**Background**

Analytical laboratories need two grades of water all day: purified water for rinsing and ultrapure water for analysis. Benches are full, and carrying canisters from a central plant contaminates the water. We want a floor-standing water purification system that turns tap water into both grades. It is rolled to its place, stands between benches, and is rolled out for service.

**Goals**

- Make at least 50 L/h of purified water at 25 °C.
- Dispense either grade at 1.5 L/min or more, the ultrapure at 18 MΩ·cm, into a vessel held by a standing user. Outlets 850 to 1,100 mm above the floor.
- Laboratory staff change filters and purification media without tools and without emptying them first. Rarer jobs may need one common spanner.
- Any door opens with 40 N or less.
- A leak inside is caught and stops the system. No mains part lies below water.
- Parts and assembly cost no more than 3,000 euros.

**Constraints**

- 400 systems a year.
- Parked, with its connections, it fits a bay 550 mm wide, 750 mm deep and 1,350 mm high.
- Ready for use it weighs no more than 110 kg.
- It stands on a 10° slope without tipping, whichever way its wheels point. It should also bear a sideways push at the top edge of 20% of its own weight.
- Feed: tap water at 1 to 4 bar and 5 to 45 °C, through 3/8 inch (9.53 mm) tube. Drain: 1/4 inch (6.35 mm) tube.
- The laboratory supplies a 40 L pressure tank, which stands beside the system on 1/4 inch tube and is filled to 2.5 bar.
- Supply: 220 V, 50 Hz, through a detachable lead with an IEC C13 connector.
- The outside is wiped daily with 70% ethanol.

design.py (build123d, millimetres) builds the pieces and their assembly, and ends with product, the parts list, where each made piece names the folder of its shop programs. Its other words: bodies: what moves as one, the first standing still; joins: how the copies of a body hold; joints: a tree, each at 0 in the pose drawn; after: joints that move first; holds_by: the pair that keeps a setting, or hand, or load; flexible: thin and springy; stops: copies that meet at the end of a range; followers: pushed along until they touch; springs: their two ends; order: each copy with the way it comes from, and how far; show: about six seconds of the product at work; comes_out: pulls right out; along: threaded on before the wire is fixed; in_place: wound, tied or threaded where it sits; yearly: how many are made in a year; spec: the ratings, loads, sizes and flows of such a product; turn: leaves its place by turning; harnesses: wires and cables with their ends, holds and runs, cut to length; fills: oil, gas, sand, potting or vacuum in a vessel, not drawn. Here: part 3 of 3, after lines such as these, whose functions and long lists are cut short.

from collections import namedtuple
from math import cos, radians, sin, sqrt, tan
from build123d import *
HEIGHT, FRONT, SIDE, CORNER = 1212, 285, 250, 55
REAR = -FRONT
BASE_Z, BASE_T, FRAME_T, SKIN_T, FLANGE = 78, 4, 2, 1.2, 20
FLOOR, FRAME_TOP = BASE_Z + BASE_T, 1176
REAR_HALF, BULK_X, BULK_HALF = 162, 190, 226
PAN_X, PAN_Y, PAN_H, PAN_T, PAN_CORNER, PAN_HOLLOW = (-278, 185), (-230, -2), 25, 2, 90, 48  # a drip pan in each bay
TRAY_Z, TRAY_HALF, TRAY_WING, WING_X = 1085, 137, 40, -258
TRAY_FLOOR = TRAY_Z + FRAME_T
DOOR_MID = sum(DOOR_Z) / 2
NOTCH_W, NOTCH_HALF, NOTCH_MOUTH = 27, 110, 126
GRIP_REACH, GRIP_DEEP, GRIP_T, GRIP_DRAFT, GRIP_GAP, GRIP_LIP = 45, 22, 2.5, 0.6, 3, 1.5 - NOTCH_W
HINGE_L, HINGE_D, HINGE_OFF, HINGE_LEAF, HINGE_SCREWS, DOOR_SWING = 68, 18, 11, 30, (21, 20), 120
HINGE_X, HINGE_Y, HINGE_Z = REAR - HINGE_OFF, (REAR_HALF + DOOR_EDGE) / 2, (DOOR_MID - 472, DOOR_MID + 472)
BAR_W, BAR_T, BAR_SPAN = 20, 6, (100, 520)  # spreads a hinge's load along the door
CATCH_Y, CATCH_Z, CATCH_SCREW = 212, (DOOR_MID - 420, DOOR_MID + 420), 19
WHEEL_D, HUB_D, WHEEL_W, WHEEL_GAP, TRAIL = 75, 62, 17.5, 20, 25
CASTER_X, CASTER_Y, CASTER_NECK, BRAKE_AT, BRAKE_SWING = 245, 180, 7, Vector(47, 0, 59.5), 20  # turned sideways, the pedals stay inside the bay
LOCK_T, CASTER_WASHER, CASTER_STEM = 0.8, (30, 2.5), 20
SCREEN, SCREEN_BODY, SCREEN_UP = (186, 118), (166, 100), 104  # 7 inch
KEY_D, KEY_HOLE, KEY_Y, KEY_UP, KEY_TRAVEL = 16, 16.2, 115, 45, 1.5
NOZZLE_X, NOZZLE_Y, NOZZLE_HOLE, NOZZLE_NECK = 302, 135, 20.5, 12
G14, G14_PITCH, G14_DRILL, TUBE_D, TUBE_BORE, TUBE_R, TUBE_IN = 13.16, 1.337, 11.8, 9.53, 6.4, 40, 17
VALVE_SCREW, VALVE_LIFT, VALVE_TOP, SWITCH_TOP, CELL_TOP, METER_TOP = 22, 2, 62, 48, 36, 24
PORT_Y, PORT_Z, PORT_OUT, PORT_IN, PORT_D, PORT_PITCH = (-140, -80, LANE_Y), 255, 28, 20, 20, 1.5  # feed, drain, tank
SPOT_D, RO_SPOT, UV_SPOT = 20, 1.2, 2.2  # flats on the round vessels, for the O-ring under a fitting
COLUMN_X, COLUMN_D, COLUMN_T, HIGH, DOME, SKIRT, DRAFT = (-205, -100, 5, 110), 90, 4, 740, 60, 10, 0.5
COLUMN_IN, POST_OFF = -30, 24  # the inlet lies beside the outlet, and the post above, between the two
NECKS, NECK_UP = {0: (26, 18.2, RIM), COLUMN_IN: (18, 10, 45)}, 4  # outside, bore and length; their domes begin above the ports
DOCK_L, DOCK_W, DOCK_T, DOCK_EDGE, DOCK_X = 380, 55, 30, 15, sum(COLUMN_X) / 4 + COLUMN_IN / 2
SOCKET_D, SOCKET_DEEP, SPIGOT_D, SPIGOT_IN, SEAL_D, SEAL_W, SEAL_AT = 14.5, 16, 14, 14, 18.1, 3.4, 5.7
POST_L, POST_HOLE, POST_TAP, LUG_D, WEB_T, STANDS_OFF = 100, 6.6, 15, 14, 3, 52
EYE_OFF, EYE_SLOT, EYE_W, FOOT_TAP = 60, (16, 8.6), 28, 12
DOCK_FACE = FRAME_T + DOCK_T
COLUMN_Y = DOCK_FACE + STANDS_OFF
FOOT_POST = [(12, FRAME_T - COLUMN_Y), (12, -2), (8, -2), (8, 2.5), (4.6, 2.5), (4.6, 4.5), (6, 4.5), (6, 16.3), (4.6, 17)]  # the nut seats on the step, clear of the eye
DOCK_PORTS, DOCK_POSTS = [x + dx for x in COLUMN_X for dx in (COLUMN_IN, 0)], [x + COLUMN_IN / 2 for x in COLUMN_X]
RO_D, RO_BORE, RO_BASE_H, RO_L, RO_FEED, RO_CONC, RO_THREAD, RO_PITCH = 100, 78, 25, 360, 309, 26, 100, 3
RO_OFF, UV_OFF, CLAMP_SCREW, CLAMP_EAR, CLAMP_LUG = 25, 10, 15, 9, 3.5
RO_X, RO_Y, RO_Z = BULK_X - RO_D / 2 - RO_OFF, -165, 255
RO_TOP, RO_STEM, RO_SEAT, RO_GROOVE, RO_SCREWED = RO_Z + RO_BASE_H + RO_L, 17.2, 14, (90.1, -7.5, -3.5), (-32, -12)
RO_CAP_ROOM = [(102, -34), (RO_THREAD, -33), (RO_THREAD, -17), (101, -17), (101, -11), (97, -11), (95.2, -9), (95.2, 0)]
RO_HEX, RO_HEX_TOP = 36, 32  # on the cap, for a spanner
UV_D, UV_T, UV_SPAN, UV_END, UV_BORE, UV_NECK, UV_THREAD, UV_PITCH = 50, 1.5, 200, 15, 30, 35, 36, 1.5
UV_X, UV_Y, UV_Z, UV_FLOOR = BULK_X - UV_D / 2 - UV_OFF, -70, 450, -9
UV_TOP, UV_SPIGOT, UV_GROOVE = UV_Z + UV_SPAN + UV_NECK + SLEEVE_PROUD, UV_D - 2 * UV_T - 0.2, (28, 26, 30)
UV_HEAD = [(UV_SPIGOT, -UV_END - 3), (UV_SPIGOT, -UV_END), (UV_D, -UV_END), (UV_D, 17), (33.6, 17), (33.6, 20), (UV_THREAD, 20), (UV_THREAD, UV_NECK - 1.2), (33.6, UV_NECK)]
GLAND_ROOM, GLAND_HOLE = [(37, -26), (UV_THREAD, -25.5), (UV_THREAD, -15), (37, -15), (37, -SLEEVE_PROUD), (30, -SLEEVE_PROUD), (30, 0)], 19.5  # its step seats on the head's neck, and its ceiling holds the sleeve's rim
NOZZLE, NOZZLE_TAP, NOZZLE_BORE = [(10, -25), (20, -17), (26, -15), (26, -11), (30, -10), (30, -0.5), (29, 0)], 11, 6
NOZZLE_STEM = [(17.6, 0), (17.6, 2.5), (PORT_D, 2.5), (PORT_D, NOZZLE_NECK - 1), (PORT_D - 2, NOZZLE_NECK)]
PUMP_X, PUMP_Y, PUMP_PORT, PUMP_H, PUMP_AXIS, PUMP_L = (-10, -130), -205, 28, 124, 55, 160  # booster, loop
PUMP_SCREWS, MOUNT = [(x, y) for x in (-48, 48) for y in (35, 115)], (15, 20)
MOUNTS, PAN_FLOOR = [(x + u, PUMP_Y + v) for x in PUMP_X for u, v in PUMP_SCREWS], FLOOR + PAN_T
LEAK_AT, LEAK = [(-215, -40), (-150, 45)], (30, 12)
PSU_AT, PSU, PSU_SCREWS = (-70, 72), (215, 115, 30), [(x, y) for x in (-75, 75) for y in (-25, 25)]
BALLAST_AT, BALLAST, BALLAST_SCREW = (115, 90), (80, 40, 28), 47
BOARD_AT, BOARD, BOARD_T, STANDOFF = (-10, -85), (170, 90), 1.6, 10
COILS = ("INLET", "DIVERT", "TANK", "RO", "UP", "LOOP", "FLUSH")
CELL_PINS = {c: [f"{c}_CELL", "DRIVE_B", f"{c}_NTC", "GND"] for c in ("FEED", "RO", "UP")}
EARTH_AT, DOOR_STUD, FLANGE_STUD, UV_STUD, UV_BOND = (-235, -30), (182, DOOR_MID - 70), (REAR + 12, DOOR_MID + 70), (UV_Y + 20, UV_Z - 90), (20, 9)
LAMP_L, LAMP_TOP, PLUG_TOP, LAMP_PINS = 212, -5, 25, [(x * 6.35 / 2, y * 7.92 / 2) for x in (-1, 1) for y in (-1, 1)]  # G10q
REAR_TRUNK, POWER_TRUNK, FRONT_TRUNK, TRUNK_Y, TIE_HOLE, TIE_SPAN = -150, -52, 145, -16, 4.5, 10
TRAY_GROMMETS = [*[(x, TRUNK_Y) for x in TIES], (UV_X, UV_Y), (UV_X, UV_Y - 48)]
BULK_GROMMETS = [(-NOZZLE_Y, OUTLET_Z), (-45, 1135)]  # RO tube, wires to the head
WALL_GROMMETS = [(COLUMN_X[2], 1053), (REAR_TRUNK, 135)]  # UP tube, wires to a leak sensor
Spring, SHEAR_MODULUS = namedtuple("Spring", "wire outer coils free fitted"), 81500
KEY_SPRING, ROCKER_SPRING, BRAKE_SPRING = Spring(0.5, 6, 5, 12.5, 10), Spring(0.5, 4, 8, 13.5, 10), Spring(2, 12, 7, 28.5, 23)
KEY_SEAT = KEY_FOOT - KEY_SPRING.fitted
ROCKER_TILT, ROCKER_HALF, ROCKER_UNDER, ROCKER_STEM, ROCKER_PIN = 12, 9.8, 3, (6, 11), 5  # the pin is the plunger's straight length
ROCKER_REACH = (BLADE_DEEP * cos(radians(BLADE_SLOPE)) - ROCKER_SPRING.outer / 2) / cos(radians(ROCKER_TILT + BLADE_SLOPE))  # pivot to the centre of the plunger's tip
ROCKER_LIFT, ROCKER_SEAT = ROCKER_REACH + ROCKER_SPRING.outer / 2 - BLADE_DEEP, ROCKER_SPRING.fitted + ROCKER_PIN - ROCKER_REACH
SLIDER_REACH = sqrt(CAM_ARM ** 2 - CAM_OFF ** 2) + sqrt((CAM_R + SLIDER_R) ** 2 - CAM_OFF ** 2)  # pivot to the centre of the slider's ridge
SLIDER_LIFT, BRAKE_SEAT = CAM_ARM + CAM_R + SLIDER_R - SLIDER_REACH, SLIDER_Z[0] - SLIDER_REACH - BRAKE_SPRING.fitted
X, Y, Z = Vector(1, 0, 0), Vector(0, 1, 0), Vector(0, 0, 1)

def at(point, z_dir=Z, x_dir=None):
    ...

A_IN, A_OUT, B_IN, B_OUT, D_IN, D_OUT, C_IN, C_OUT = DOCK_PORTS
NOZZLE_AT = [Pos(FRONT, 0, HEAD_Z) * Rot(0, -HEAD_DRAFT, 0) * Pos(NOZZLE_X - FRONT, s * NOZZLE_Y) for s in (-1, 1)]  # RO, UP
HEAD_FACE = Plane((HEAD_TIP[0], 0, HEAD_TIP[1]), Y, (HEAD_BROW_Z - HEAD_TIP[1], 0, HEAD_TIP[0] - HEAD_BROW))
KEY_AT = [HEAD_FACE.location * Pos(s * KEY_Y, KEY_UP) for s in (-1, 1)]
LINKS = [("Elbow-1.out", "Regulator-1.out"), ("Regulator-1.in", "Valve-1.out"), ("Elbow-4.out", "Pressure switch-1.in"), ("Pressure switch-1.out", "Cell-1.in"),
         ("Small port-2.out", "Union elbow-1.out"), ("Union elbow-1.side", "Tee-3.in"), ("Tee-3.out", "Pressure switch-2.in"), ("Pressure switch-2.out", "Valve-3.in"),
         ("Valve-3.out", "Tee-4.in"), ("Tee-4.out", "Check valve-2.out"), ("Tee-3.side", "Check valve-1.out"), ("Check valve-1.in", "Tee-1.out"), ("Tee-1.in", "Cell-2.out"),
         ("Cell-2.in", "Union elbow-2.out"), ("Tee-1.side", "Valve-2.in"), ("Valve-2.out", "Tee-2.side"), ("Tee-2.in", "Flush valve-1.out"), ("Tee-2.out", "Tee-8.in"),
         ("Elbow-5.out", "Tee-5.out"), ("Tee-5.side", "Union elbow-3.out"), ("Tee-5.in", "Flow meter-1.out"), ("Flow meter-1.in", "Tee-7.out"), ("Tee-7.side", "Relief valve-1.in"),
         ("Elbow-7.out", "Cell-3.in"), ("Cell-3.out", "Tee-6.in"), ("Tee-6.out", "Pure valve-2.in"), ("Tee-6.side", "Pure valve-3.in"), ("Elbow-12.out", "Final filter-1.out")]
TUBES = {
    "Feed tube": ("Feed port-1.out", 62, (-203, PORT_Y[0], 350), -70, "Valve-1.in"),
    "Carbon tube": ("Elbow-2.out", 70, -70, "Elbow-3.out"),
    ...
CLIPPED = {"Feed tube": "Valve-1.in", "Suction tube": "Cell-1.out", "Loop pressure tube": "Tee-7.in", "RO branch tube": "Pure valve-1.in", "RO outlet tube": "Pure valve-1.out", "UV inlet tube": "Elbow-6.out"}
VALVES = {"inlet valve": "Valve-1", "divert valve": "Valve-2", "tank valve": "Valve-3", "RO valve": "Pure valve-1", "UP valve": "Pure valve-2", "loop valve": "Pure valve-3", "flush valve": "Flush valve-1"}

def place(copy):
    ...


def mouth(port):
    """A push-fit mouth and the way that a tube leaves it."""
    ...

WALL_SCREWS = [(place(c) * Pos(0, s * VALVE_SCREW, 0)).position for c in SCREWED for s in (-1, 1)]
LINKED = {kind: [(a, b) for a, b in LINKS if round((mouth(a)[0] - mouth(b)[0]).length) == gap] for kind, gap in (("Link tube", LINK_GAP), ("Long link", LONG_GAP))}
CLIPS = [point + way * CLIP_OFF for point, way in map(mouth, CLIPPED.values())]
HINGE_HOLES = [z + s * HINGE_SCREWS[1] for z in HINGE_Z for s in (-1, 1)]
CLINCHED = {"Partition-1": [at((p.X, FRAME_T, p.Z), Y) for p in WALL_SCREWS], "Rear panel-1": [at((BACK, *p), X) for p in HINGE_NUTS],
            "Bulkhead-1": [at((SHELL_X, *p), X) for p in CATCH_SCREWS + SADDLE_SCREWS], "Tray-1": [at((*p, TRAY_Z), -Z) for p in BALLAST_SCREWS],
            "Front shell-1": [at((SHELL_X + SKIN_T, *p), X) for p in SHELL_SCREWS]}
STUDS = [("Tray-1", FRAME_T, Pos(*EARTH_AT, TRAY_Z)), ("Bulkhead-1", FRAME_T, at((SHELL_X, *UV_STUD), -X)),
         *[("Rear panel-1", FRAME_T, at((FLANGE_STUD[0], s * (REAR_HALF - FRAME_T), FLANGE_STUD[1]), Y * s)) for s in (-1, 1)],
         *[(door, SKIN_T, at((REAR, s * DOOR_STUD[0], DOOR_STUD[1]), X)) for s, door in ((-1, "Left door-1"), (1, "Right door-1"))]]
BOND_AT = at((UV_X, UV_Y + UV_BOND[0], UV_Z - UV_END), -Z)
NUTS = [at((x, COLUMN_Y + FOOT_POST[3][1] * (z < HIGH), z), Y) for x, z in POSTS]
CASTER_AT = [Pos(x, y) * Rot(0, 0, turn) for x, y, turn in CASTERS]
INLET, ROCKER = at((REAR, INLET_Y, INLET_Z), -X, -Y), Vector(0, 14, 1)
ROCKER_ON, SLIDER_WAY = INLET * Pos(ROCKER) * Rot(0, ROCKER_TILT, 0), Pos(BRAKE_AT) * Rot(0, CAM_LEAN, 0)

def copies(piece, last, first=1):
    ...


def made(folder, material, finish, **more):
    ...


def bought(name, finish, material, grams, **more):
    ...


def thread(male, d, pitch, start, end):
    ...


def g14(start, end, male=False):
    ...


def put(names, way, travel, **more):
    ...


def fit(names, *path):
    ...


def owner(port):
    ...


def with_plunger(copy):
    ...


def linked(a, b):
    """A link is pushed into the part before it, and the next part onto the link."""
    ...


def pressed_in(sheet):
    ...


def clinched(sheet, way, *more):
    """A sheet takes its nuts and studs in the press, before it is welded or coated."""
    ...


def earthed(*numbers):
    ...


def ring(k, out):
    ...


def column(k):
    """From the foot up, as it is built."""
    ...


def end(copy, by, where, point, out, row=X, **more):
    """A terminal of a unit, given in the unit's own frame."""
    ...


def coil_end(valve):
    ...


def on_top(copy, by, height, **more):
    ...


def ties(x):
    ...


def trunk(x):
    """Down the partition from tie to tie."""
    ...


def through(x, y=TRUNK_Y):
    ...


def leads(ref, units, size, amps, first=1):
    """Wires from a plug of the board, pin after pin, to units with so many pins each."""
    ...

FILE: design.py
def cell_cable(ref, name, first):
    cores = [[net, str(first + k), str(1 + k), colour, 0.01] for k, (net, colour) in enumerate(zip(CELL_PINS[name], ("white", "brown", "green", "yellow")))]
    return {"kind": "4x0.14 screened cable", "d": 4.4, "from": ref, "to": name, "cores": cores}


def harness(name, refs, ends, runs, wires, **more):
    return {"name": name, "after": "@lamp", "ends": {**{ref: {"board": "Control board-1", "ref": ref} for ref in refs}, **ends}, "runs": runs, "wires": wires, **more}


def flow(start, finish, bar, *valves):
    return {"of": "water", "bar": bar, "in": start, "out": finish, "open": dict.fromkeys(valves, VALVE_LIFT), "shut": dict.fromkeys(valves, 0), "bore": 4}


def coil(spring):
    rate = SHEAR_MODULUS * spring.wire ** 4 / (8 * (spring.outer - spring.wire) ** 3 * spring.coils)
    return f"compression spring {spring.wire} x {spring.outer}, free length {spring.free}, {rate:.2g} N/mm"


def sprung(copy, spring, seat, fixed, moving):
    return {"copy": copy, "from": [fixed, seat.position], "to": [moving, (seat * Pos(0, 0, spring.fitted)).position]}


def act(name, joint, grip, point, by, *curve):
    return {"act": name, "joint": joint, "from": curve[0][0], "to": curve[-1][0], "grip": grip, "at": point, "hold": "Base-1", "by": by, "curve": list(curve), "source": "worked"}


WHITE, STEEL, ACETAL, EPDM = "#f1f2f1 paint", "steel DC01", "acetal (POM)", "rubber EPDM"
CASTER = f"twin-wheel swivel caster 75 mm with brake on wheels and swivel, stem M10, 60 kg, {coil(BRAKE_SPRING)}, pedal force 60 N"
HINGE, KEY = "cabinet hinge 68 mm with 120 degree stop", f"push button 16 mm, 24 V, snap-in, {coil(KEY_SPRING)}, operating force 3 N"
CATCH, SWITCH_CATCH = "magnetic door catch 15 N, neodymium N35", "magnetic door catch 15 N, neodymium N35, with reed switch, 24 V 1 A"
VALVE, FLUSH = "solenoid valve 24 V 4.8 W, normally closed, with inlet screen, 3/8 push-fit", "flush solenoid valve 24 V 4.8 W with 1.2 L/min restrictor, 3/8 push-fit"
POWER_INLET = f"IEC C14 power inlet 250 V with 3 A fuse and two-pole rocker switch, {coil(ROCKER_SPRING)}, operating force 5 N"
PURE = "media-separated PP and PTFE solenoid valve 24 V 4.8 W, normally closed, 3/8 push-fit"
LINK_NAMES = {ends: f"{kind}-{k}" for kind in LINKED for k, ends in enumerate(LINKED[kind], 1)}
DOORS = {"left door": (-1, "Left door-1", 1), "right door": (1, "Right door-1", 2)}
NUT_OFF, COLUMN_OUT, CAP_OFF, ELEMENT_OUT = 16 * 360, 75, 8 * 360, RO_TOP - RO_Z - RO_SEAT + 30
UV_PORT, STEM, PORT_THREAD = g14(X * (UV_SPOT - UV_D / 2), -X * UV_BORE / 2), [g14(Z * 0, -Z * 9, True)], [thread(True, PORT_D, PORT_PITCH, Z * 0, Z * 14)]
ELEMENT = ["RO element-1", "Element O-ring-1", "Element O-ring-2", "Brine seal-1"]
COLOURS = {"VIN": "red", "PUMPS": "red", "+24V": "red", "+5V": "orange", "GND": "black", "BOOST": "blue", "CIRC": "blue"}
PSU_END, BALLAST_SIDE = Pos(PSU_AT[0] - PSU[0] / 2, PSU_AT[1], TRAY_FLOOR + 12), Pos(BALLAST_AT[0], BALLAST_AT[1] - BALLAST[1] / 2, TRAY_FLOOR + 18)
HEAD_GROMMET = [[BULK_X + dx, *BULK_GROMMETS[1]] for dx in (-15, 15)]
PORTS, OUTLETS = [[REAR - 20, y, PORT_Z] for y in PORT_Y], [(p * Pos(0, 0, -22)).position for p in NOZZLE_AT]
FINGER, NUT_RIM = [BULK_X - NOTCH_W - 1, SIDE - SKIN_T - GRIP_T, DOOR_MID], [DOCK_POSTS[0] + 12, COLUMN_Y + 11, HIGH + POST_OFF]
FILTER_WAY, RUNNING = mouth(LINKS[-1][0])[1], ("inlet valve", "tank valve", "UP valve")
COLUMN_SEALS = [[f"Spigot O-ring-{k}", "Column cap-1"] for k in (1, 2)]
DOOR_HOLD = [*copies("Catch magnet", 3, 2), *[[f"Door leaf-{k}", f"Hinge leaf-{k}"] for k in (3, 4)]]

product = {
    "name": "Floor-standing ultrapure water system",
    "yearly": 400,
    "pieces": {
        "Base": made("base", "mild steel S235", WHITE), "Rear panel": made("rear_panel", STEEL, WHITE), "Bulkhead": made("bulkhead", STEEL, WHITE),
        "Partition": made("partition", STEEL, WHITE), "Tray": made("tray", STEEL, WHITE), "Front shell": made("front_shell", STEEL, WHITE),
        "Left door": made("left_door", STEEL, WHITE), "Right door": made("right_door", STEEL, WHITE),

        "Hinge bar": made("hinge_bar", "mild steel S235", "zinc steel", threads=[thread(False, 4, 0.7, (0, 0, z - DOOR_MID), (BAR_T, 0, z - DOOR_MID)) for z in HINGE_HOLES[2:]]),
        "Top cap": made("top_cap", "ABS V0", "#f4f5f4 plastic"), "Batten": made("batten", "ABS V0", "#f4f5f4 plastic"), "Grip": made("grip", "ABS", "#e8eaec plastic"),
        "Pump pan": made("pump_pan", "ABS", "#b9bcbd plastic"), "Column pan": made("column_pan", "ABS", "#b9bcbd plastic"),
        "Head": made("head", "ABS", "#2152dc plastic"), "Head strip": made("head_strip", "ABS", "#2152dc plastic"),
        "Nozzle": made("nozzle", "stainless steel 316", "chrome", threads=[g14(Z * NOZZLE_NECK, Z * (NOZZLE_NECK - NOZZLE_TAP)), thread(True, PORT_D, PORT_PITCH, Z * NOZZLE_STEM[2][1], Z * NOZZLE_NECK)]),
        "Dock": made("dock", "PP", "#b9bcbd plastic", threads=[*[g14((DOCK_X - x, 0, 0), (DOCK_X - x, 0, DOCK_T - SOCKET_DEEP)) for x in DOCK_PORTS],
                                                               *[thread(False, 6, 1, (DOCK_X - x, POST_OFF, 0), (DOCK_X - x, POST_OFF, POST_TAP)) for x in DOCK_POSTS]]),
        "Foot post": made("foot_post", "stainless steel 303", "stainless steel",
                          threads=[thread(False, 6, 1, Z * FOOT_POST[0][1], Z * (FOOT_POST[0][1] + FOOT_TAP)), thread(True, 6, 1, Z * FOOT_POST[5][1], Z * FOOT_POST[-1][1])]),
        **{name: made(name.lower().replace(" ", "_"), "PP", "white plastic") for name in ("Column cap", "Column foot", "Column tube", "Prefilter tube", "Riser")},
        "RO base": made("ro_base", "PP", "white plastic", threads=[g14((x, 0, 0), (x, 0, RO_SEAT)) for x in (0, RO_CONC)]),
        "RO barrel": made("ro_barrel", "PP", "white plastic", threads=[thread(True, RO_THREAD, RO_PITCH, Z * RO_SCREWED[0], Z * RO_SCREWED[1]), g14(*[(-d / 2, 0, RO_FEED - RO_L) for d in (RO_D - 2 * RO_SPOT, RO_BORE)])]),
        "RO cap": made("ro_cap", "PP", "white plastic", threads=[thread(False, RO_THREAD, RO_PITCH, Z * RO_CAP_ROOM[0][1], Z * RO_CAP_ROOM[2][1])]),
        "RO pin": made("ro_pin", "PP", "white plastic"),
        "UV foot": made("uv_foot", "stainless steel 316", "stainless steel", threads=[UV_PORT, thread(False, 4, 0.7, (0, UV_BOND[0], -UV_END), (0, UV_BOND[0], UV_BOND[1] - UV_END))]),
        "UV tube": made("uv_tube", "stainless steel 316", "stainless steel"),
        "UV head": made("uv_head", "stainless steel 316", "stainless steel", threads=[UV_PORT, thread(True, UV_THREAD, UV_PITCH, Z * UV_HEAD[5][1], Z * UV_NECK)]),
        "Gland nut": made("gland_nut", "PVDF", "black plastic", threads=[thread(False, UV_THREAD, UV_PITCH, Z * GLAND_ROOM[0][1], Z * GLAND_ROOM[2][1])]),
        "Quartz sleeve": made("quartz_sleeve", "quartz glass", "clear"), "Lamp rest": made("lamp_rest", "PTFE", "white plastic"), "Control board": made("control_board", "FR4", "green plastic"),
        "Screen": bought("7 inch touch screen display with serial port, 24 V 5 W", "#10161f plastic", "glass", 330),
        "Key": bought(KEY, "stainless steel", "PA6", 8), "Key button": bought(KEY, "stainless steel", "PA6", 2), "Key spring": bought(KEY, "zinc steel", "spring steel", 0.2),
        "Hinge leaf": bought(HINGE, "black paint", "zinc", 120), "Door leaf": bought(HINGE, "black paint", "zinc", 110),
        "Magnet catch": bought(CATCH, "white plastic", "PA6", 28), "Switch catch": bought(SWITCH_CATCH, "white plastic", "PA6", 33),
        "Catch magnet": bought(CATCH, "chrome", "magnet NdFeB", 2), "Switch magnet": bought(SWITCH_CATCH, "chrome", "magnet NdFeB", 2),
        "Caster stem": bought(CASTER, "zinc steel", "mild steel S235", 35, threads=[thread(True, 10, 1.5, Z * BASE_Z, Z * (BASE_Z + CASTER_STEM))]), "Caster body": bought(CASTER, "#dcddd6 plastic", "PA6", 80),
        "Caster wheel": bought(CASTER, "#dcddd6 plastic", "PA6", 120), "Tyre": bought(CASTER, "black rubber", "TPU", 28), "Caster brake": bought(CASTER, "#dcddd6 plastic", "PA6", 12),
        "Brake slider": bought(CASTER, "white plastic", ACETAL, 2), "Brake spring": bought(CASTER, "zinc steel", "spring steel", 7),
        # A column is welded shut and thrown away whole, with what is in it
        "Sediment filter": bought("melt-blown PP filter 20 inch, 5 um, 120 O-ring and closed end", "white plastic", "PP", 260),
        "Carbon filter": bought("carbon block filter 20 inch, 5 um, 120 O-ring and closed end", "#2b2d30 plastic", "HDPE", 800),
        "Resin bed": bought("mixed-bed ion exchange resin, porous bed of 2 L, wet", "#b9853c plastic", "PS", 2300),
        "Frit": bought("porous PP filter cup 35 x 50, 80 um", "white plastic", "PP", 16), "Bed cover": bought("open-cell foam ring 85 x 24 x 10", "white plastic", "foam", 2),
        "RO element": bought("RO membrane element 3013, 63 L/h", "#3f86c9 plastic", "PP", 700), "Brine seal": bought("brine seal ring 71 x 4.2", "black rubber", EPDM, 4),
        "Spigot O-ring": {"bought": "ORING 14x2.5", "material": EPDM}, "Cap O-ring": {"bought": "ORING 90x3", "material": EPDM},
        "Element O-ring": {"bought": "ORING 14x2", "material": EPDM}, "Sleeve O-ring": {"bought": "ORING 23x3", "material": "rubber FKM"}, "Sleeve cushion": {"bought": "ORING 8x3", "material": "rubber FKM"},
        **{f"{name} saddle": bought(f"pipe clamp {d} mm, base", "#55585c plastic", "PA6-GF30", d / 4, threads=[thread(False, 4, 0.7, (0.5, y, 0), (9, y, 0)) for y in (-d / 2 - CLAMP_EAR, d / 2 + CLAMP_EAR)])
           for name, d in (("RO", RO_D), ("UV", UV_D))},
        **{f"{name} strap": bought(f"pipe clamp {d} mm, strap", "#55585c plastic", "PA6-GF30", d / 5) for name, d in (("RO", RO_D), ("UV", UV_D))},
        "UV lamp": bought("UV lamp T5 185/254 nm 10 W, 212 mm, four-pin", "clear", "quartz glass", 40), "Lamp plug": bought("G10q lamp plug with light-tight cap and leads", "white plastic", "PA6 V0", 12),
        # A bypass limits the rise: 6 bar on the booster, over the regulator's 2 bar, and 1.2 bar on the loop pump, over the tank's 2.5 bar
        "Pump": bought("diaphragm pump 24 V 60 W with adjustable bypass, 2.3 L/min at 7 bar, 3/8 push-fit", "#2b2d30 plastic", "PP", 3200),
        "Pump mount": bought("rubber mount 15 x 20, 40 Shore A, M4 stud and thread", "black rubber", "rubber NR", 7,
                             threads=[thread(True, 4, 0.7, Z * 0, -Z * 6), thread(False, 4, 0.7, Z * MOUNT[1], Z * (MOUNT[1] - 6))]),
        "Regulator": bought("pressure reducing valve, set to 2 bar, 3/8 push-fit", "white plastic", ACETAL, 55),
        "Relief valve": bought("relief valve, opens at 4 bar, 3/8 push-fit", "white plastic", "PP", 25),
        "Leak sensor": bought("optical leak sensor 5 V, open collector, self-adhesive", "#34373b plastic", "PSU", 12),
        "Pure valve": bought(PURE, "#34373b plastic", "PP", 150), "Pure plunger": bought(PURE, "white plastic", "PTFE", 15),
        "Valve": bought(VALVE, "#34373b plastic", ACETAL, 150), "Valve plunger": bought(VALVE, "stainless steel", "stainless steel 430", 15),
        "Flush valve": bought(FLUSH, "#34373b plastic", ACETAL, 150), "Flush plunger": bought(FLUSH, "stainless steel", "stainless steel 430", 15),
        # The low switch lies behind the prefilters, and is set to close at 0.8 bar and open at 0.2 bar; the high switch opens at 2.5 bar
        "Pressure switch": bought("adjustable pressure switch 24 V, 3/8 push-fit", "#d9d9d4 plastic", ACETAL, 50),
        "Cell": bought("in-line conductivity sensor with thermistor, 3/8 push-fit", "#8d9094 plastic", "PP", 45),
        "Check valve": bought("check valve 3/8 push-fit", "white plastic", ACETAL, 20), "Flow meter": bought("Hall flow sensor 5 V, 0.3 to 6 L/min, 3/8 push-fit", "white plastic", ACETAL, 35),
        "Final filter": bought("capsule filter 0.22 um, 3/8 push-fit", "white plastic", "PP", 45),
        "Elbow": bought("push-fit swivel elbow G1/4 with O-ring x 3/8", "white plastic", "PP", 14, threads=STEM), "Connector": bought("push-fit connector G1/4 with O-ring x 3/8", "white plastic", "PP", 9, threads=STEM),
        "Steel elbow": bought("push-fit swivel elbow G1/4 with O-ring x 3/8, stainless", "stainless steel", "stainless steel 316", 60, threads=STEM),
        "Tee": bought("push-fit tee 3/8", "white plastic", "PP", 16), "Union elbow": bought("push-fit union elbow 3/8", "white plastic", "PP", 11),
        "Tube clip": bought("push-in clip for 3/8 inch tube", "white plastic", "PA6", 2), "Cap gasket": bought("self-adhesive EPDM foam tape 15 x 6", "#9a9c9e plastic", "foam", 4),
        "Feed port": bought("push-fit bulkhead union 3/8 x 3/8", "#e4e4e2 plastic", ACETAL, 18, threads=PORT_THREAD),
        "Small port": bought("push-fit bulkhead union 1/4 x 3/8", "#e4e4e2 plastic", ACETAL, 18, threads=PORT_THREAD),
        "Port nut": bought("bulkhead lock nut M20 x 1.5", "#e4e4e2 plastic", ACETAL, 2, threads=[thread(False, PORT_D, PORT_PITCH, Z * 0, Z * 6)]),
        **{name: {"bought": "PE tube 3/8 inch, cut to length", "finish": "#dfe8ee plastic", "material": "LDPE", "flexible": True} for name in (*LINKED, *TUBES)},
        "Power inlet": bought(POWER_INLET, "black plastic", "PA6 V0", 30), "Rocker": bought(POWER_INLET, "black plastic", "PA6 V0", 2),
        "Rocker plunger": bought(POWER_INLET, "white plastic", "PA6 V0", 0.1), "Rocker spring": bought(POWER_INLET, "zinc steel", "spring steel", 0.2),
        "Contact blade": bought(POWER_INLET, "silver", "brass C260", 0.3),
        "Power supply": bought("enclosed power supply 220 V to 24 V 320 W, fan-cooled", "aluminium", "aluminium 5052-H32", 900, threads=[thread(False, 4, 0.7, p, (*p, 5)) for p in PSU_SCREWS]),
        "Ballast": bought("UV lamp ballast 24 V 12 W", "black plastic", "ABS V0", 90), "Grommet": bought("grommet for a 22 mm hole", "black rubber", EPDM, 3),
        "Filter grommet": bought("grommet for a 44 mm hole", "black rubber", EPDM, 6), "Post screw": {"bought": "ISO4017 M6x12", "finish": "stainless steel"},
        "Post": {"bought": f"ISO4017 M6x{POST_L}", "finish": "stainless steel"}, "Thumb nut": {"bought": "DIN466 M6", "finish": "stainless steel"},
        "Caster nut": {"bought": "ISO7040 M10"}, "Caster washer": bought("large washer ISO 7093 M10", "zinc steel", "mild steel S235", 12),
        "Clinch nut": {"bought": "CLINCH M4"}, "Inlet nut": {"bought": "CLINCH M3"}, "Standoff": {"bought": f"STANDOFF M3x{STANDOFF}"},
        "Earth stud": {"bought": "STUD M5x16"}, "Earth nut": {"bought": "ISO4032 M5"},
        **{f"{name} washer": bought(f"serrated lock washer DIN 6798 A M{d}", "stainless steel", "stainless steel 304", 0.3) for name, d in (("Lock", 4), ("Earth", 5), ("Post", 6))},
        "Hinge screw": {"bought": "ISO7045 M4x10", "finish": "blackened steel"}, "Door screw": {"bought": "ISO7045 M4x12", "finish": "blackened steel"},
        **{f"{name} screw": {"bought": f"ISO7045 {size}"} for size, names in (("M4x12", ("Pump", "Strap")), ("M4x10", ("Wall", "Catch", "Saddle", "Ballast")), ("M4x6", ("Shell", "Supply")),
                                                                              ("M3x8", ("Inlet", "Board"))) for name in names},
        "Earth screw": {"bought": "ISO7045 M4x8", "finish": "stainless steel"}, **{f"{name} screw": {"bought": "TAPPING 4.8x13"} for name in ("Head", "Cap")},
    },
    "bodies": {
        "frame": ["Base-1"],
        **{name: [door, f"Grip-{k}", *copies("Door leaf", 2 * k, 2 * k - 1), *copies("Hinge bar", 2 * k, 2 * k - 1), *copies("Door screw", 4 * k, 4 * k - 3),
                  *[f"Earth {piece}-{4 + k}" for piece in ("stud", "washer", "nut")]] for name, (_, door, k) in DOORS.items()},
        **{f"caster {k}": [f"Caster body-{k}", f"Brake spring-{k}"] for k in range(1, 5)}, **{f"wheel {k}": [f"Caster wheel-{k}", *copies("Tyre", 2 * k, 2 * k - 1)] for k in range(1, 5)},
        **{f"brake {k}": [f"Caster brake-{k}"] for k in range(1, 5)}, **{f"slider {k}": [f"Brake slider-{k}"] for k in range(1, 5)},
        **{f"column {k}": column(k) for k in range(1, 5)}, **{f"nut {k}": [f"Thumb nut-{k}"] for k in range(1, 9)},
        **{name: with_plunger(valve)[1:] for name, valve in VALVES.items()},
        "RO cap": ["RO cap-1", "RO pin-1"], "element": ELEMENT, "RO key": ["Key button-1"], "UP key": ["Key button-2"], "rocker": ["Rocker-1", "Rocker spring-1"], "rocker plunger": ["Rocker plunger-1"],
    },
    "joins": [
        # Stitch welds on the frame's edges, plug welds on its pegs, spot welds on its flanges
        *[[a, b, "weld"] for a, b in (("Rear panel-1", "Base-1"), ("Bulkhead-1", "Base-1"), ("Partition-1", "Base-1"), ("Partition-1", "Rear panel-1"), ("Partition-1", "Bulkhead-1"),
                                      ("Tray-1", "Partition-1"), ("Tray-1", "Rear panel-1"), ("Tray-1", "Bulkhead-1"))],
        # TIG on the UV chamber, hot-plate butt welds in PP; a column's rims have the tube's section, and its cap is welded to tube and riser in one stroke
        ["UV foot-1", "UV tube-1", "weld"], ["UV head-1", "UV tube-1", "weld"], ["RO base-1", "RO barrel-1", "weld"], ["RO pin-1", "RO cap-1", "weld"],
        *[[f"Column {piece}-{k}", column(k)[1], "weld"] for k in range(1, 5) for piece in ("foot", "cap")],
        *[join for k in (1, 2) for join in ([f"Column cap-{k + 2}", f"Riser-{k}", "weld"], [f"Frit-{k}", f"Riser-{k}", "weld"], [f"Bed cover-{k}", f"Column tube-{k}", "press"])],
        ["Column pan-1", "Base-1", "rests"], ["Leak sensor-1", "Pump pan-1", "glue"], ["Leak sensor-2", "Column pan-1", "glue"], ["Cap gasket-1", "Rear panel-1", "glue"],
        *[join for k, tube in enumerate(CLIPPED, 1) for join in ([f"Tube clip-{k}", "Partition-1", "snap"], [f"Tube clip-{k}", f"{tube}-1", "clamp"])],
        *[[c, "Top cap-1", "glue"] for c in copies("Batten", 2)], *[[f"Grip-{k}", door, "glue"] for _, door, k in DOORS.values()], ["Screen-1", "Head-1", "glue"], ["Head strip-1", "Head-1", "glue"],
        *[[c, "Head-1", "snap"] for c in copies("Key", 2)],
        *[[c, door, "glue"] for _, door, k in DOORS.values() for c in copies("Hinge bar", 2 * k, 2 * k - 1)],
        *[[c, sheet, "press"] for sheet in CLINCHED for c in pressed_in(sheet)[0]], *[[f"Earth stud-{k}", sheet, "press"] for k, (sheet, _, _) in enumerate(STUDS, 1)],
        *[[c, "Tray-1", "press"] for c in copies("Standoff", 6)], *[[c, "Rear panel-1", "press"] for c in copies("Inlet nut", 2)],
        *[[c, "RO barrel-1", "clamp"] for c in copies("RO strap", 2)], *[[c, "UV tube-1", "clamp"] for c in copies("UV strap", 2)],
        ["Lamp plug-1", "Gland nut-1", "rests"],
        ["Lamp plug-1", "UV lamp-1", "press"],  # the lamp hangs by its pins in four spring contacts
        ["Sleeve O-ring-1", "Quartz sleeve-1", "press"],  # it lies in the head's groove, squeezed 17% against the sleeve
        ["Brine seal-1", "RO element-1", "press"],
        # No press fits: a toothed collet holds each tube and an O-ring seals it, and both let go when the collet is pushed in
        *[[owner(port), LINK_NAMES[ends], "press"] for ends in LINKS for port in ends],
        *[[owner(port), f"{name}-1", "press"] for name, route in TUBES.items() for port in (route[0], route[-1])],
    ],
    "joints": [
        # Open, a door swings free; shut, two magnets hold it with 30 N
        *[{"name": name, "type": "hinge", "on": "frame", "moves": name, "at": [HINGE_X, s * HINGE_Y, DOOR_MID], "axis": Z * s, "range": [0, DOOR_SWING], "holds_by": "hand"} for name, (s, _, _) in DOORS.items()],
        *[{"name": f"swivel {k}", "type": "hinge", "on": "frame", "moves": f"caster {k}", "at": p.position, "axis": Z} for k, p in enumerate(CASTER_AT, 1)],
        *[{"name": f"wheel {k}", "type": "hinge", "on": f"caster {k}", "moves": f"wheel {k}", "at": (p * Pos(TRAIL, 0, WHEEL_D / 2)).position, "axis": p.y_axis.direction} for k, p in enumerate(CASTER_AT, 1)],
        *[{"name": f"brake {k}", "type": "hinge", "on": f"caster {k}", "moves": f"brake {k}", "at": (p * Pos(BRAKE_AT)).position, "axis": p.y_axis.direction, "range": [0, BRAKE_SWING]} for k, p in enumerate(CASTER_AT, 1)],
        *[{"name": f"slider {k}", "type": "slide", "on": f"caster {k}", "moves": f"slider {k}", "at": (p * SLIDER_WAY * Pos(0, 0, -SLIDER_REACH)).position, "axis": -(p * SLIDER_WAY).z_axis.direction,
           "range": [0, SLIDER_LIFT]} for k, p in enumerate(CASTER_AT, 1)],
        # A column is changed with the power off: the prefilters then bleed through the drain restrictor, and the resin columns have been let off at an outlet
        *[{"name": f"nut {k}", "type": "screw", "on": "frame", "moves": f"nut {k}", "at": p.position, "axis": Y, "pitch": 1, "range": [0, NUT_OFF], "comes_out": True,
           "after": {"right door": DOOR_SWING}} for k, p in enumerate(NUTS, 1)],
        *[{"name": f"column {k}", "type": "slide", "on": "frame", "moves": f"column {k}", "at": [x, DOCK_FACE, HIGH], "axis": Y, "range": [0, COLUMN_OUT], "comes_out": True,
           "after": {"right door": DOOR_SWING, f"nut {k}": NUT_OFF, f"nut {k + 4}": NUT_OFF}} for k, x in enumerate(COLUMN_X, 1)],
        {"name": "RO cap", "type": "screw", "on": "frame", "moves": "RO cap", "at": [RO_X, RO_Y, RO_TOP], "axis": Z, "pitch": RO_PITCH, "range": [0, CAP_OFF], "comes_out": True, "after": {"left door": DOOR_SWING}},
        # Seated, the element is held by its seals and the cap's pin; the hand lifts it clear and takes it out sideways
        {"name": "element", "type": "slide", "on": "frame", "moves": "element", "at": [RO_X, RO_Y, RO_TOP], "axis": Z, "range": [0, ELEMENT_OUT], "comes_out": True,
         "holds_by": "hand", "after": {"left door": DOOR_SWING, "RO cap": CAP_OFF}},
        *[{"name": name, "type": "slide", "on": "frame", "moves": name, "at": place(valve).position, "axis": -Y, "range": [0, VALVE_LIFT]} for name, valve in VALVES.items()],
        *[{"name": name, "type": "slide", "on": "frame", "moves": name, "at": p.position, "axis": -HEAD_FACE.z_dir, "range": [0, KEY_TRAVEL]} for name, p in zip(("RO key", "UP key"), KEY_AT)],
        # The rocker stands at on; its plunger climbs the blade's ridge and snaps it to either end
        {"name": "rocker", "type": "hinge", "on": "frame", "moves": "rocker", "at": (INLET * Pos(ROCKER)).position, "axis": Z, "range": [-2 * ROCKER_TILT, 0]},
        {"name": "rocker plunger", "type": "slide", "on": "rocker", "moves": "rocker plunger", "at": (ROCKER_ON * Pos(0, 0, -ROCKER_REACH)).position, "axis": ROCKER_ON.z_axis.direction, "range": [0, ROCKER_LIFT]},
    ],
    "followers": [{"joint": "rocker plunger", "between": ["Rocker plunger-1", "Contact blade-1"], "toward": -1},
                  *[{"joint": f"slider {k}", "between": [f"Brake slider-{k}", f"Caster brake-{k}"], "toward": -1} for k in range(1, 5)]],
    "springs": [sprung("Rocker spring-1", ROCKER_SPRING, ROCKER_ON * at(Z * ROCKER_SEAT, -Z), "rocker", "rocker plunger"),
                *[sprung(f"Key spring-{k}", KEY_SPRING, KEY_AT[k - 1] * Pos(0, 0, KEY_SEAT), "frame", name) for k, name in enumerate(("RO key", "UP key"), 1)],
                *[sprung(f"Brake spring-{k}", BRAKE_SPRING, p * SLIDER_WAY * Pos(0, 0, BRAKE_SEAT), f"caster {k}", f"slider {k}") for k, p in enumerate(CASTER_AT, 1)]],
    "stops": [{"joint": "element", "at": 0, "between": ["RO element-1", "RO base-1"]},
              *[{"joint": name, "at": 0, "between": [door, f"Magnet catch-{2 * k - 1}"]} for name, (_, door, k) in DOORS.items()],
              *[{"joint": name, "at": DOOR_SWING, "between": [f"Door leaf-{2 * k}", f"Hinge leaf-{2 * k}"]} for name, (_, _, k) in DOORS.items()],
              *[{"joint": "rocker", "at": angle, "between": ["Rocker-1", "Power inlet-1"]} for angle in (-2 * ROCKER_TILT, 0)],
              *[{"joint": f"brake {k}", "at": angle, "between": [f"Caster brake-{k}", f"Caster body-{k}"]} for k in range(1, 5) for angle in (0, BRAKE_SWING)]],
    "order": [
        {"group": "partition", "steps": clinched("Partition-1", Y)}, {"group": "rear", "steps": clinched("Rear panel-1", X, put(copies("Inlet nut", 2), X, 10))},
        {"group": "bulkhead", "steps": clinched("Bulkhead-1", X)}, {"group": "tray", "steps": clinched("Tray-1", -Z, put(copies("Standoff", 6), -Z, 20))},
        put("Base-1", Z, 10), put("@partition", Z, 30), fit("@bulkhead", Z * 10, X * 40), fit("@tray", -X * 10, Z * 120), put("@rear", -X, 40), *earthed(1, 2, 3, 4),
        *[put([f"Caster stem-{k}", f"Caster body-{k}", f"Caster wheel-{k}", f"Caster brake-{k}", f"Brake slider-{k}", f"Brake spring-{k}", *copies("Tyre", 2 * k, 2 * k - 1)], -Z, 30) for k in range(1, 5)],
        *[fit(copies(f"Caster {piece}", k, k - 1), Z * 25, Y * s * 130) for piece in ("washer", "nut") for k, s in ((2, -1), (4, 1))],
        *[{**fit(pan, (X + Z) * 18, Y * s * 260), "turn": {"at": [PAN_X[0], 0, FLOOR + PAN_H], "axis": -Y, "angle": 20}} for pan, s in (("Pump pan-1", -1), ("Column pan-1", 1))],
        put(copies("Leak sensor", 2), Z, 30), put("Cap gasket-1", Z, 10),
        put(copies("Grommet", 5), Z, 10), put(copies("Grommet", 7, 6), X, 10), put(copies("Grommet", 9, 8), Y, 10), put("Filter grommet-1", -X, 10),
        put(["Feed port-1", *copies("Small port", 2)], -X, 30), put(copies("Port nut", 3), X, 30),
        {"group": "dock", "steps": [put("Dock-1", Y, 10), put(copies("Spigot O-ring", 8), Y, 15)]}, put("@dock", Y, 40), put(copies("Foot post", 4), Y, 40),
        put(copies("Post washer", 8), -Y, 10), put(copies("Post", 4), -Y, 110), put(copies("Post screw", 4), -Y, 20), put([*copies("Elbow", 7), "Connector-1"], -Y, 30),
        *[step for ends in LINKS[:-1] for step in linked(*ends)], put(with_plunger("Pure valve-1"), -Y, 100), put(copies("Wall screw", len(WALL_SCREWS)), -Y, 300),
        put(copies("Tube clip", len(CLIPS)), -Y, 20),
        put(["Switch catch-1", "Switch magnet-1", "Magnet catch-1", "Catch magnet-1", *copies("UV saddle", 2)], -Y, 250), put(copies("Magnet catch", 3, 2) + copies("Catch magnet", 3, 2), Y, 80),
        fit(copies("Catch screw", 4) + copies("Saddle screw", 8, 5), -X * 30, -Y * 250), fit(copies("Catch screw", 8, 5), -X * 30, Y * 80),
        put(copies("Pump mount", 8), Z, 20), fit(copies("Pump", 2), Z * 10, -Y * 250), put(copies("Lock washer", 8), Z, 10), put(copies("Pump screw", 8), Z, 20),
        {"group": "UV chamber", "steps": [put("UV tube-1", Z, 10), put("UV foot-1", -Z, 10), put("UV head-1", Z, 10), put("Sleeve cushion-1", Z, 250), put("Sleeve O-ring-1", Z, 20), put("Quartz sleeve-1", Z, 260),
                                          put("Lamp rest-1", Z, 260), put("Gland nut-1", Z, 35), put(copies("Steel elbow", 2), -X, 20), put("Lock washer-15", -Z, 10), put("Earth screw-1", -Z, 15)]},
        fit("@UV chamber", -X * 30, -Y * 250), fit(copies("UV strap", 2), -X * 40, -Y * 250), fit(copies("Strap screw", 8, 5), -X * 45, -Y * 250),
        put(copies("RO saddle", 2), -Y, 250), fit(copies("Saddle screw", 4), -X * 30, -Y * 250),
        {"group": "RO housing", "steps": [put("RO barrel-1", Z, 10), put("RO base-1", -Z, 20), put("Cap O-ring-1", Z, 15), put(copies("Elbow", 10, 9), -Z, 20), put("Elbow-8", -X, 20)]},
        fit("@RO housing", -X * 60, -Y * 200), fit(copies("RO strap", 2), -X * 65, -Y * 200), fit(copies("Strap screw", 4), -X * 70, -Y * 200),
        {"group": "element", "steps": [put("RO element-1", Z, 10), put(copies("Element O-ring", 2), -Z, 20), put("Brine seal-1", Z, 45)]},
        put("@element", Z, ELEMENT_OUT), {"group": "lid", "steps": [put("RO cap-1", Z, 10), put("RO pin-1", -Z, 40)]}, put("@lid", Z, 45),
        put("Power inlet-1, Rocker-1, Rocker plunger-1, Rocker spring-1, Contact blade-1", -X, 40), put(copies("Inlet screw", 2), -X, 15), put("Power supply-1, Ballast-1, Control board-1", Z, 120),
        put(copies("Supply screw", 4), -Z, 15), put([*copies("Ballast screw", 2), *copies("Board screw", 6)], Z, 20),
        {"group": "lamp", "steps": [put("UV lamp-1", Z, 10), put("Lamp plug-1", Z, 15)]}, put("@lamp", Z, LAMP_L + 20),
        {"group": "front", "steps": [*clinched("Front shell-1", X),
                                     {"group": "head", "steps": [put("Head-1", X, 10), put("Head strip-1", -X, 15), put("Screen-1", HEAD_FACE.z_dir, 30), *[put(f"Key-{k}, Key button-{k}, Key spring-{k}", HEAD_FACE.z_dir, 35) for k in (1, 2)],
                                                                 put(copies("Nozzle", 2), -Z, 20), put(copies("Port nut", 5, 4), Z, 12), put(copies("Elbow", 12, 11), Z, 12), put(LINK_NAMES[LINKS[-1]], FILTER_WAY, 25)]},
                                     put("@head", X, 40), put(copies("Head screw", 4), -X, 20)]},
        fit("@front", X * 10, Z * 20, X * 100), fit(copies("Lock washer", 11, 9), -X * 20, -Y * 80), fit(copies("Lock washer", 14, 12), -X * 20, Y * 80),
        fit(copies("Shell screw", 3), -X * 20, -Y * 80), fit(copies("Shell screw", 6, 4), -X * 20, Y * 80),
        # The long tubes are bent by hand between their two mouths and pushed in
        fit("Final filter-1", FILTER_WAY * 90, Y * 150), *[{"put": [f"{name}-1"], "in_place": "threaded"} for name in TUBES],
        {"group": "cap", "steps": [put("Top cap-1", Z, 10), put(copies("Batten", 2), -Z, 30)]}, fit("@cap", -X * 30, Z * 50),
        fit("Cap screw-1, Cap screw-3", -Z * 20, -Y * 120), fit("Cap screw-2, Cap screw-4", -Z * 20, Y * 120),
        *[step for k in range(1, 5) for step in (
            {"group": f"column {k}", "steps": [{"put": [c], "in_place": "poured"} if c.startswith("Resin") else put(c, Z, 520) for c in column(k)]}, put(f"@column {k}", Y, 220))],
        put(copies("Thumb nut", 8), Y, 20),
        *[step for name, (s, door, k) in DOORS.items() for step in (
            {"group": name, "steps": [*clinched(door, X), *earthed(4 + k), put(copies("Hinge bar", 2 * k, 2 * k - 1), X, 15), put(f"Grip-{k}", -Y * s, 30),
                                      *[put(f"Hinge leaf-{n}, Door leaf-{n}", -X, 30) for n in (2 * k - 1, 2 * k)], put(copies("Door screw", 4 * k, 4 * k - 3), -X, 20)]},
            put(f"@{name}", Y * s, 120), put(copies("Hinge screw", 4 * k, 4 * k - 3), -X, 20))],
    ],
    "harnesses": [
        harness("Mains", [], {"inlet": end("Power inlet-1", "spade 4.8", INLET, -Z * 28, -Z, pitch=8), "supply": end("Power supply-1", "ferrule", PSU_END, Y * 30, -X, -Y, pitch=9.5),
                              "earth": ring(1, Y)},
                [["inlet", 90, "supply"], ["inlet", 125, "earth"]],
                [["L", "inlet.1", "supply.1", "0.75 mm2 brown", 1], ["N", "inlet.2", "supply.2", "0.75 mm2 blue", 1],
                 ["PE", "inlet.3", "earth.1", "0.75 mm2 green-yellow"], ["PE", "inlet.3", "supply.3", "0.75 mm2 green-yellow"]]),
        harness("Supply", ["J1"], {"supply": end("Power supply-1", "ferrule", PSU_END, -Y * 35, -X, Y, pitch=9.5)}, [["J1", 190, "supply"]], leads("J1", {"supply": 2}, "AWG16", 7)),
        harness("Pumps and valves", ["J2", "J3"],
                {**{coil: coil_end(valve) for coil, valve in zip(COILS, VALVES.values())},
                 **{name: end(pump, "spade 6.3", place(pump), (0, PUMP_L - 50, PUMP_AXIS + 38), Z, pitch=10) for name, pump in (("BOOST", "Pump-1"), ("CIRC", "Pump-2"))}},
                [["J2", 50, "y"], ["J3", 60, "y"], {"via": ["y", 140, *through(POWER_TRUNK), *trunk(POWER_TRUNK)], "cover": "spiral"}, ["t1010", 110, "UP"], ["t930", 130, "RO"], ["t820", 125, "LOOP"],
                 ["t690", 235, [B_OUT, -75, 635], "INLET"], ["t420", 190, [B_OUT, -85, 445], "TANK"], ["t290", 105, "DIVERT"], ["t210", 170, "FLUSH"], ["t210", 130, "BOOST"], ["t210", 150, "CIRC"]],
                leads("J2", {"BOOST": 2, "CIRC": 2}, "AWG18", 2.5) + leads("J3", dict.fromkeys(COILS, 2), "AWG22", 0.2),
                holds={"y": {"at": [POWER_TRUNK, TRUNK_Y - 8, TRAY_Z + 55], "along": Y - Z}, **ties(POWER_TRUNK)}),
        harness("Feed sensors", ["J4", "J8"],
                {"LOW": on_top("Pressure switch-1", "spade 4.8", SWITCH_TOP, pitch=8), "HIGH": on_top("Pressure switch-2", "spade 4.8", SWITCH_TOP, pitch=8), "FEED": on_top("Cell-1", "JST XH 4", CELL_TOP),
                 **{f"LEAK{k}": end(f"Leak sensor-{k}", "JST PH 3", Pos(*p, PAN_FLOOR), Z * LEAK[1], Z) for k, p in enumerate(LEAK_AT, 1)}},
                [["J4", 95, "y"], ["J8", 125, "y"], {"via": ["y", 170, *through(REAR_TRUNK), *trunk(REAR_TRUNK)], "cover": "ties"}, ["t800", 190, "LOW"], ["t690", 180, "FEED"], ["t280", 190, "HIGH"],
                 ["t205", 140, "LEAK1"], ["t205", 150, *[[REAR_TRUNK, y, WALL_GROMMETS[1][1]] for y in (-8, 10)], "LEAK2"]],
                leads("J4", {"LOW": 2, "HIGH": 2}, "AWG22", 0.01) + leads("J8", {"LEAK1": 3, "LEAK2": 3}, "AWG24", 0.02), cables=[cell_cable("J4", "FEED", 5)],
                holds={"y": {"at": [REAR_TRUNK + 10, TRUNK_Y - 45, TRAY_Z + 65], "along": Y}, **ties(REAR_TRUNK)}),
        harness("Product sensors", ["J5"], {"FLOW": on_top("Flow meter-1", "JST XH 3", METER_TOP), "UP": on_top("Cell-3", "JST XH 4", CELL_TOP), "RO": on_top("Cell-2", "JST XH 4", CELL_TOP)},
                [{"via": ["J5", 245, *through(FRONT_TRUNK), *trunk(FRONT_TRUNK)], "cover": "ties"}, ["t700", 185, "FLOW"], ["t990", 280, "UP"], ["t365", 200, "RO"]],
                leads("J5", {"FLOW": 3}, "AWG24", 0.02), cables=[cell_cable("J5", "UP", 4), cell_cable("J5", "RO", 8)], holds=ties(FRONT_TRUNK)),

        harness("Head", ["J6"], {"screen": end("Screen-1", "JST XH 4", HEAD_FACE.location, (BULK_GROMMETS[1][0], SCREEN_UP, -16), -Z),
                                 **{f"key{k}": end(f"Key-{k}", "JST PH 2", p, -Z * 24, -Z, keyed="marked RO and UP") for k, p in enumerate(KEY_AT, 1)}},
                [{"via": ["J6", 210, *HEAD_GROMMET, "y"], "cover": "braid"}, ["y", 130, "screen"], ["y", 180, "key1"], ["y", 250, "key2"]],
                leads("J6", {"screen": 4, "key1": 2, "key2": 2}, "AWG24", 0.2), holds={"y": {"at": [BULK_X + 45, *BULK_GROMMETS[1]], "along": X}}),
        # The ballast is fed through the switch in the left door's catch, so that the lamp is dead while its bay is open
        harness("Ballast", ["J7"], {"ballast": end("Ballast-1", "spring", BALLAST_SIDE, -X * 28, -Y, pitch=5),
                                    "door": end("Switch catch-1", "lead", Pos(BULK_X, -CATCH_Y, CATCH_Z[1]), (-13, 12, 0), Y, Z, pitch=3)},
                [["J7", 55, "y"], ["y", 125, "ballast"], ["y", 290, *through(*TRAY_GROMMETS[-1]), "door"]],
                [["+24V", "J7.1", "door.1", "AWG22 red", 0.5], ["DOOR", "door.2", "ballast.1", "AWG22 orange", 0.5], ["UV", "J7.2", "ballast.2", "AWG22 white", 0.5]],
                holds={"y": {"at": [BOARD_AT[0] + 40, TRUNK_Y - 15, TRAY_Z + 45], "along": X + Y}}),
        harness("Lamp", [], {"ballast": end("Ballast-1", "spring", BALLAST_SIDE, X * 22, -Y, pitch=5), "lamp": end("Lamp plug-1", "lead", Pos(UV_X, UV_Y, UV_TOP), Z * PLUG_TOP, Z, pitch=2.5)},
                [{"via": ["ballast", 530, *through(UV_X, UV_Y), "lamp"], "cover": "sleeve"}], [[f"LAMP{k}", f"ballast.{k}", f"lamp.{k}", "AWG22 white 600 V", 0.4] for k in range(1, 5)]),
        harness("UV earth", [], {"frame": ring(2, Z), "chamber": {"on": "Earth screw-1", "by": "ring M4", "at": (BOND_AT * Pos(0, 0, LOCK_T)).position, "out": X, "row": -Z}},
                [["frame", 85, "chamber"]], [["PE", "frame.1", "chamber.1", "1.5 mm2 green-yellow flex"]]),
        *[harness(f"Earth of the {name}", [], {"frame": ring(2 + k, -Z), "door": ring(4 + k, Z)}, [["frame", 145, "door"]], [["PE", "frame.1", "door.1", "1.5 mm2 green-yellow flex"]], after=f"Hinge screw-{4 * k}")
          for name, (_, _, k) in DOORS.items()],
    ],
    "fills": [*[{"in": c, "of": "water", "litres": 2} for c in copies("Prefilter tube", 2)], {"in": "RO barrel-1", "of": "water", "litres": 0.5}],
    "spec": {
        "size": [650, 500, 1205], "grams": 87000, "volts": 220, "watts": 180, "bar": 4, "range_c": [5, 45], "meets": ["water"],
        "mates": [["Nozzle-1", "G1/4"], ["Dock-1", "G1/4"], ["RO base-1", "G1/4"]],
        "wetted": [f"{piece}-1" for piece in ("Column tube", "Prefilter tube", "Column cap", "Column foot", "Riser", "Frit", "Spigot O-ring", "Dock", "RO base", "RO barrel", "RO cap", "Cap O-ring", "UV foot", "UV tube", "UV head",
                                              "Quartz sleeve", "Sleeve O-ring", "Nozzle", "Valve", "Valve plunger", "Pure valve", "Pure plunger", "Pump", "Elbow", "Steel elbow", "Link tube")],
        "loads": [{"in": "RO barrel-1", "bar": 8}, {"in": "Column tube-1", "bar": 4}, {"in": "Prefilter tube-1", "bar": 4}, {"in": "UV tube-1", "bar": 4}, {"on": "Front shell-1", "newtons": 60, "way": -X, "at": [FRONT, 0, 950]}],
        "flows": [flow(PORTS[0], PORTS[1], 4, "inlet valve", "flush valve"), flow(PORTS[0], PORTS[2], 4, "inlet valve"), flow(PORTS[2], OUTLETS[0], 4, "tank valve", "RO valve"),
                  flow(PORTS[2], OUTLETS[1], 4, "tank valve", "UP valve")],
        "acts": [
            act("lock a caster", "brake 1", "Caster brake-1", (CASTER_AT[0] * Pos(BRAKE_AT + (36, 0, 10))).position, ["Brake spring-1", ["Brake slider-1", "Caster brake-1"]],
                [0, 56], [5, 37], [10, 14], [15, -9], [19.5, -26], [BRAKE_SWING, 0]),
            {"act": "push a tube into a port", "mate": "3/8 inch PE tube", "at": [REAR - PORT_OUT, PORT_Y[0], PORT_Z], "hold": "Rear panel-1", "by": ["collet and O-ring of the bought port"],
             "curve": [[0, 0], [4, 12], [8, 8], [12, 30], [TUBE_IN - 1, 20], [TUBE_IN, 40]], "source": "worked"},
            act("switch on", "rocker", "Rocker-1", (ROCKER_ON * Pos(7, 0, 4.5)).position, ["Rocker spring-1", ["Rocker plunger-1", "Contact blade-1"]],
                [-2 * ROCKER_TILT, 5], [-14, 3.6], [-10, -0.8], [-0.5, -2.3], [0, 0]),
            act("key press", "UP key", "Key button-2", (KEY_AT[1] * Pos(0, 0, 2)).position, ["Key spring-2"], [0, 1.9], [KEY_TRAVEL, 3.1]),
            act("door open", "right door", "Grip-2", FINGER, DOOR_HOLD, [0, 30], [0.1, 14], [0.3, 5], [1, 0.6], [2, 0.3], [DOOR_SWING, 0.3]),
            act("undo a column nut", "nut 1", "Thumb nut-1", NUT_RIM, [["Thumb nut-1", "Column cap-1"]], [0, 300], [40, 10], [NUT_OFF, 5]),
            act("pull a column", "column 1", "Column cap-1", [A_OUT + NECKS[0][0] / 2, COLUMN_Y, HIGH - 5], COLUMN_SEALS, [0, 40], [1, 28], [8, 28], [10, 4], [COLUMN_OUT, 2]),
            act("push a column in", "column 1", "Column cap-1", [A_OUT, COLUMN_Y + NECKS[0][0] / 2, HIGH - 5], COLUMN_SEALS, [COLUMN_OUT, 2], [10, 4], [8, 45], [6, 28], [0, 30]),
            act("tighten a column nut", "nut 1", "Thumb nut-1", NUT_RIM, [["Thumb nut-1", "Column cap-1"]], [NUT_OFF, 5], [40, 10], [0, 400]),
            act("door close", "right door", "Grip-2", [BULK_X - NOTCH_W / 2, SIDE - SKIN_T - GRIP_DEEP + GRIP_T, DOOR_MID], DOOR_HOLD, [DOOR_SWING, 0.3], [2, 0.3], [1, 0], [0.3, -4], [0.1, -13], [0, -29]),
            act("unscrew the RO cap with a 36 mm spanner", "RO cap", "RO cap-1", [RO_X, RO_Y - RO_HEX / 2, RO_TOP + RO_HEX_TOP - 7], [["RO cap-1", "Cap O-ring-1"], "grease"],
                [0, 8000], [30, 6000], [500, 6000], [700, 100], [CAP_OFF, 50]),
            act("draw the element", "element", "RO element-1", [RO_X, RO_Y - 8.5, RO_TOP - 46], [["Brine seal-1", "RO barrel-1"], ["Element O-ring-1", "RO base-1"], ["Element O-ring-2", "RO base-1"]],
                [0, 70], [2, 55], [15, 35], [70, 35], [75, 7], [ELEMENT_OUT, 7]),
        ],
    },
    "show": [{"move": {"UP key": KEY_TRAVEL}, "seconds": 0.3}, {"move": {"UP key": 0, **dict.fromkeys(RUNNING, VALVE_LIFT)}, "seconds": 0.3}, {"light": True, "seconds": 0.6},
             {"move": {"left door": DOOR_SWING, "right door": DOOR_SWING}, "seconds": 2}, {"move": dict.fromkeys(RUNNING, 0), "seconds": 0.5},
             {"move": {"RO cap": 2 * 360}, "seconds": 1}, {"move": {"RO cap": 0}, "seconds": 0.6}, {"move": {"left door": 0, "right door": 0}, "seconds": 1.5}],
}
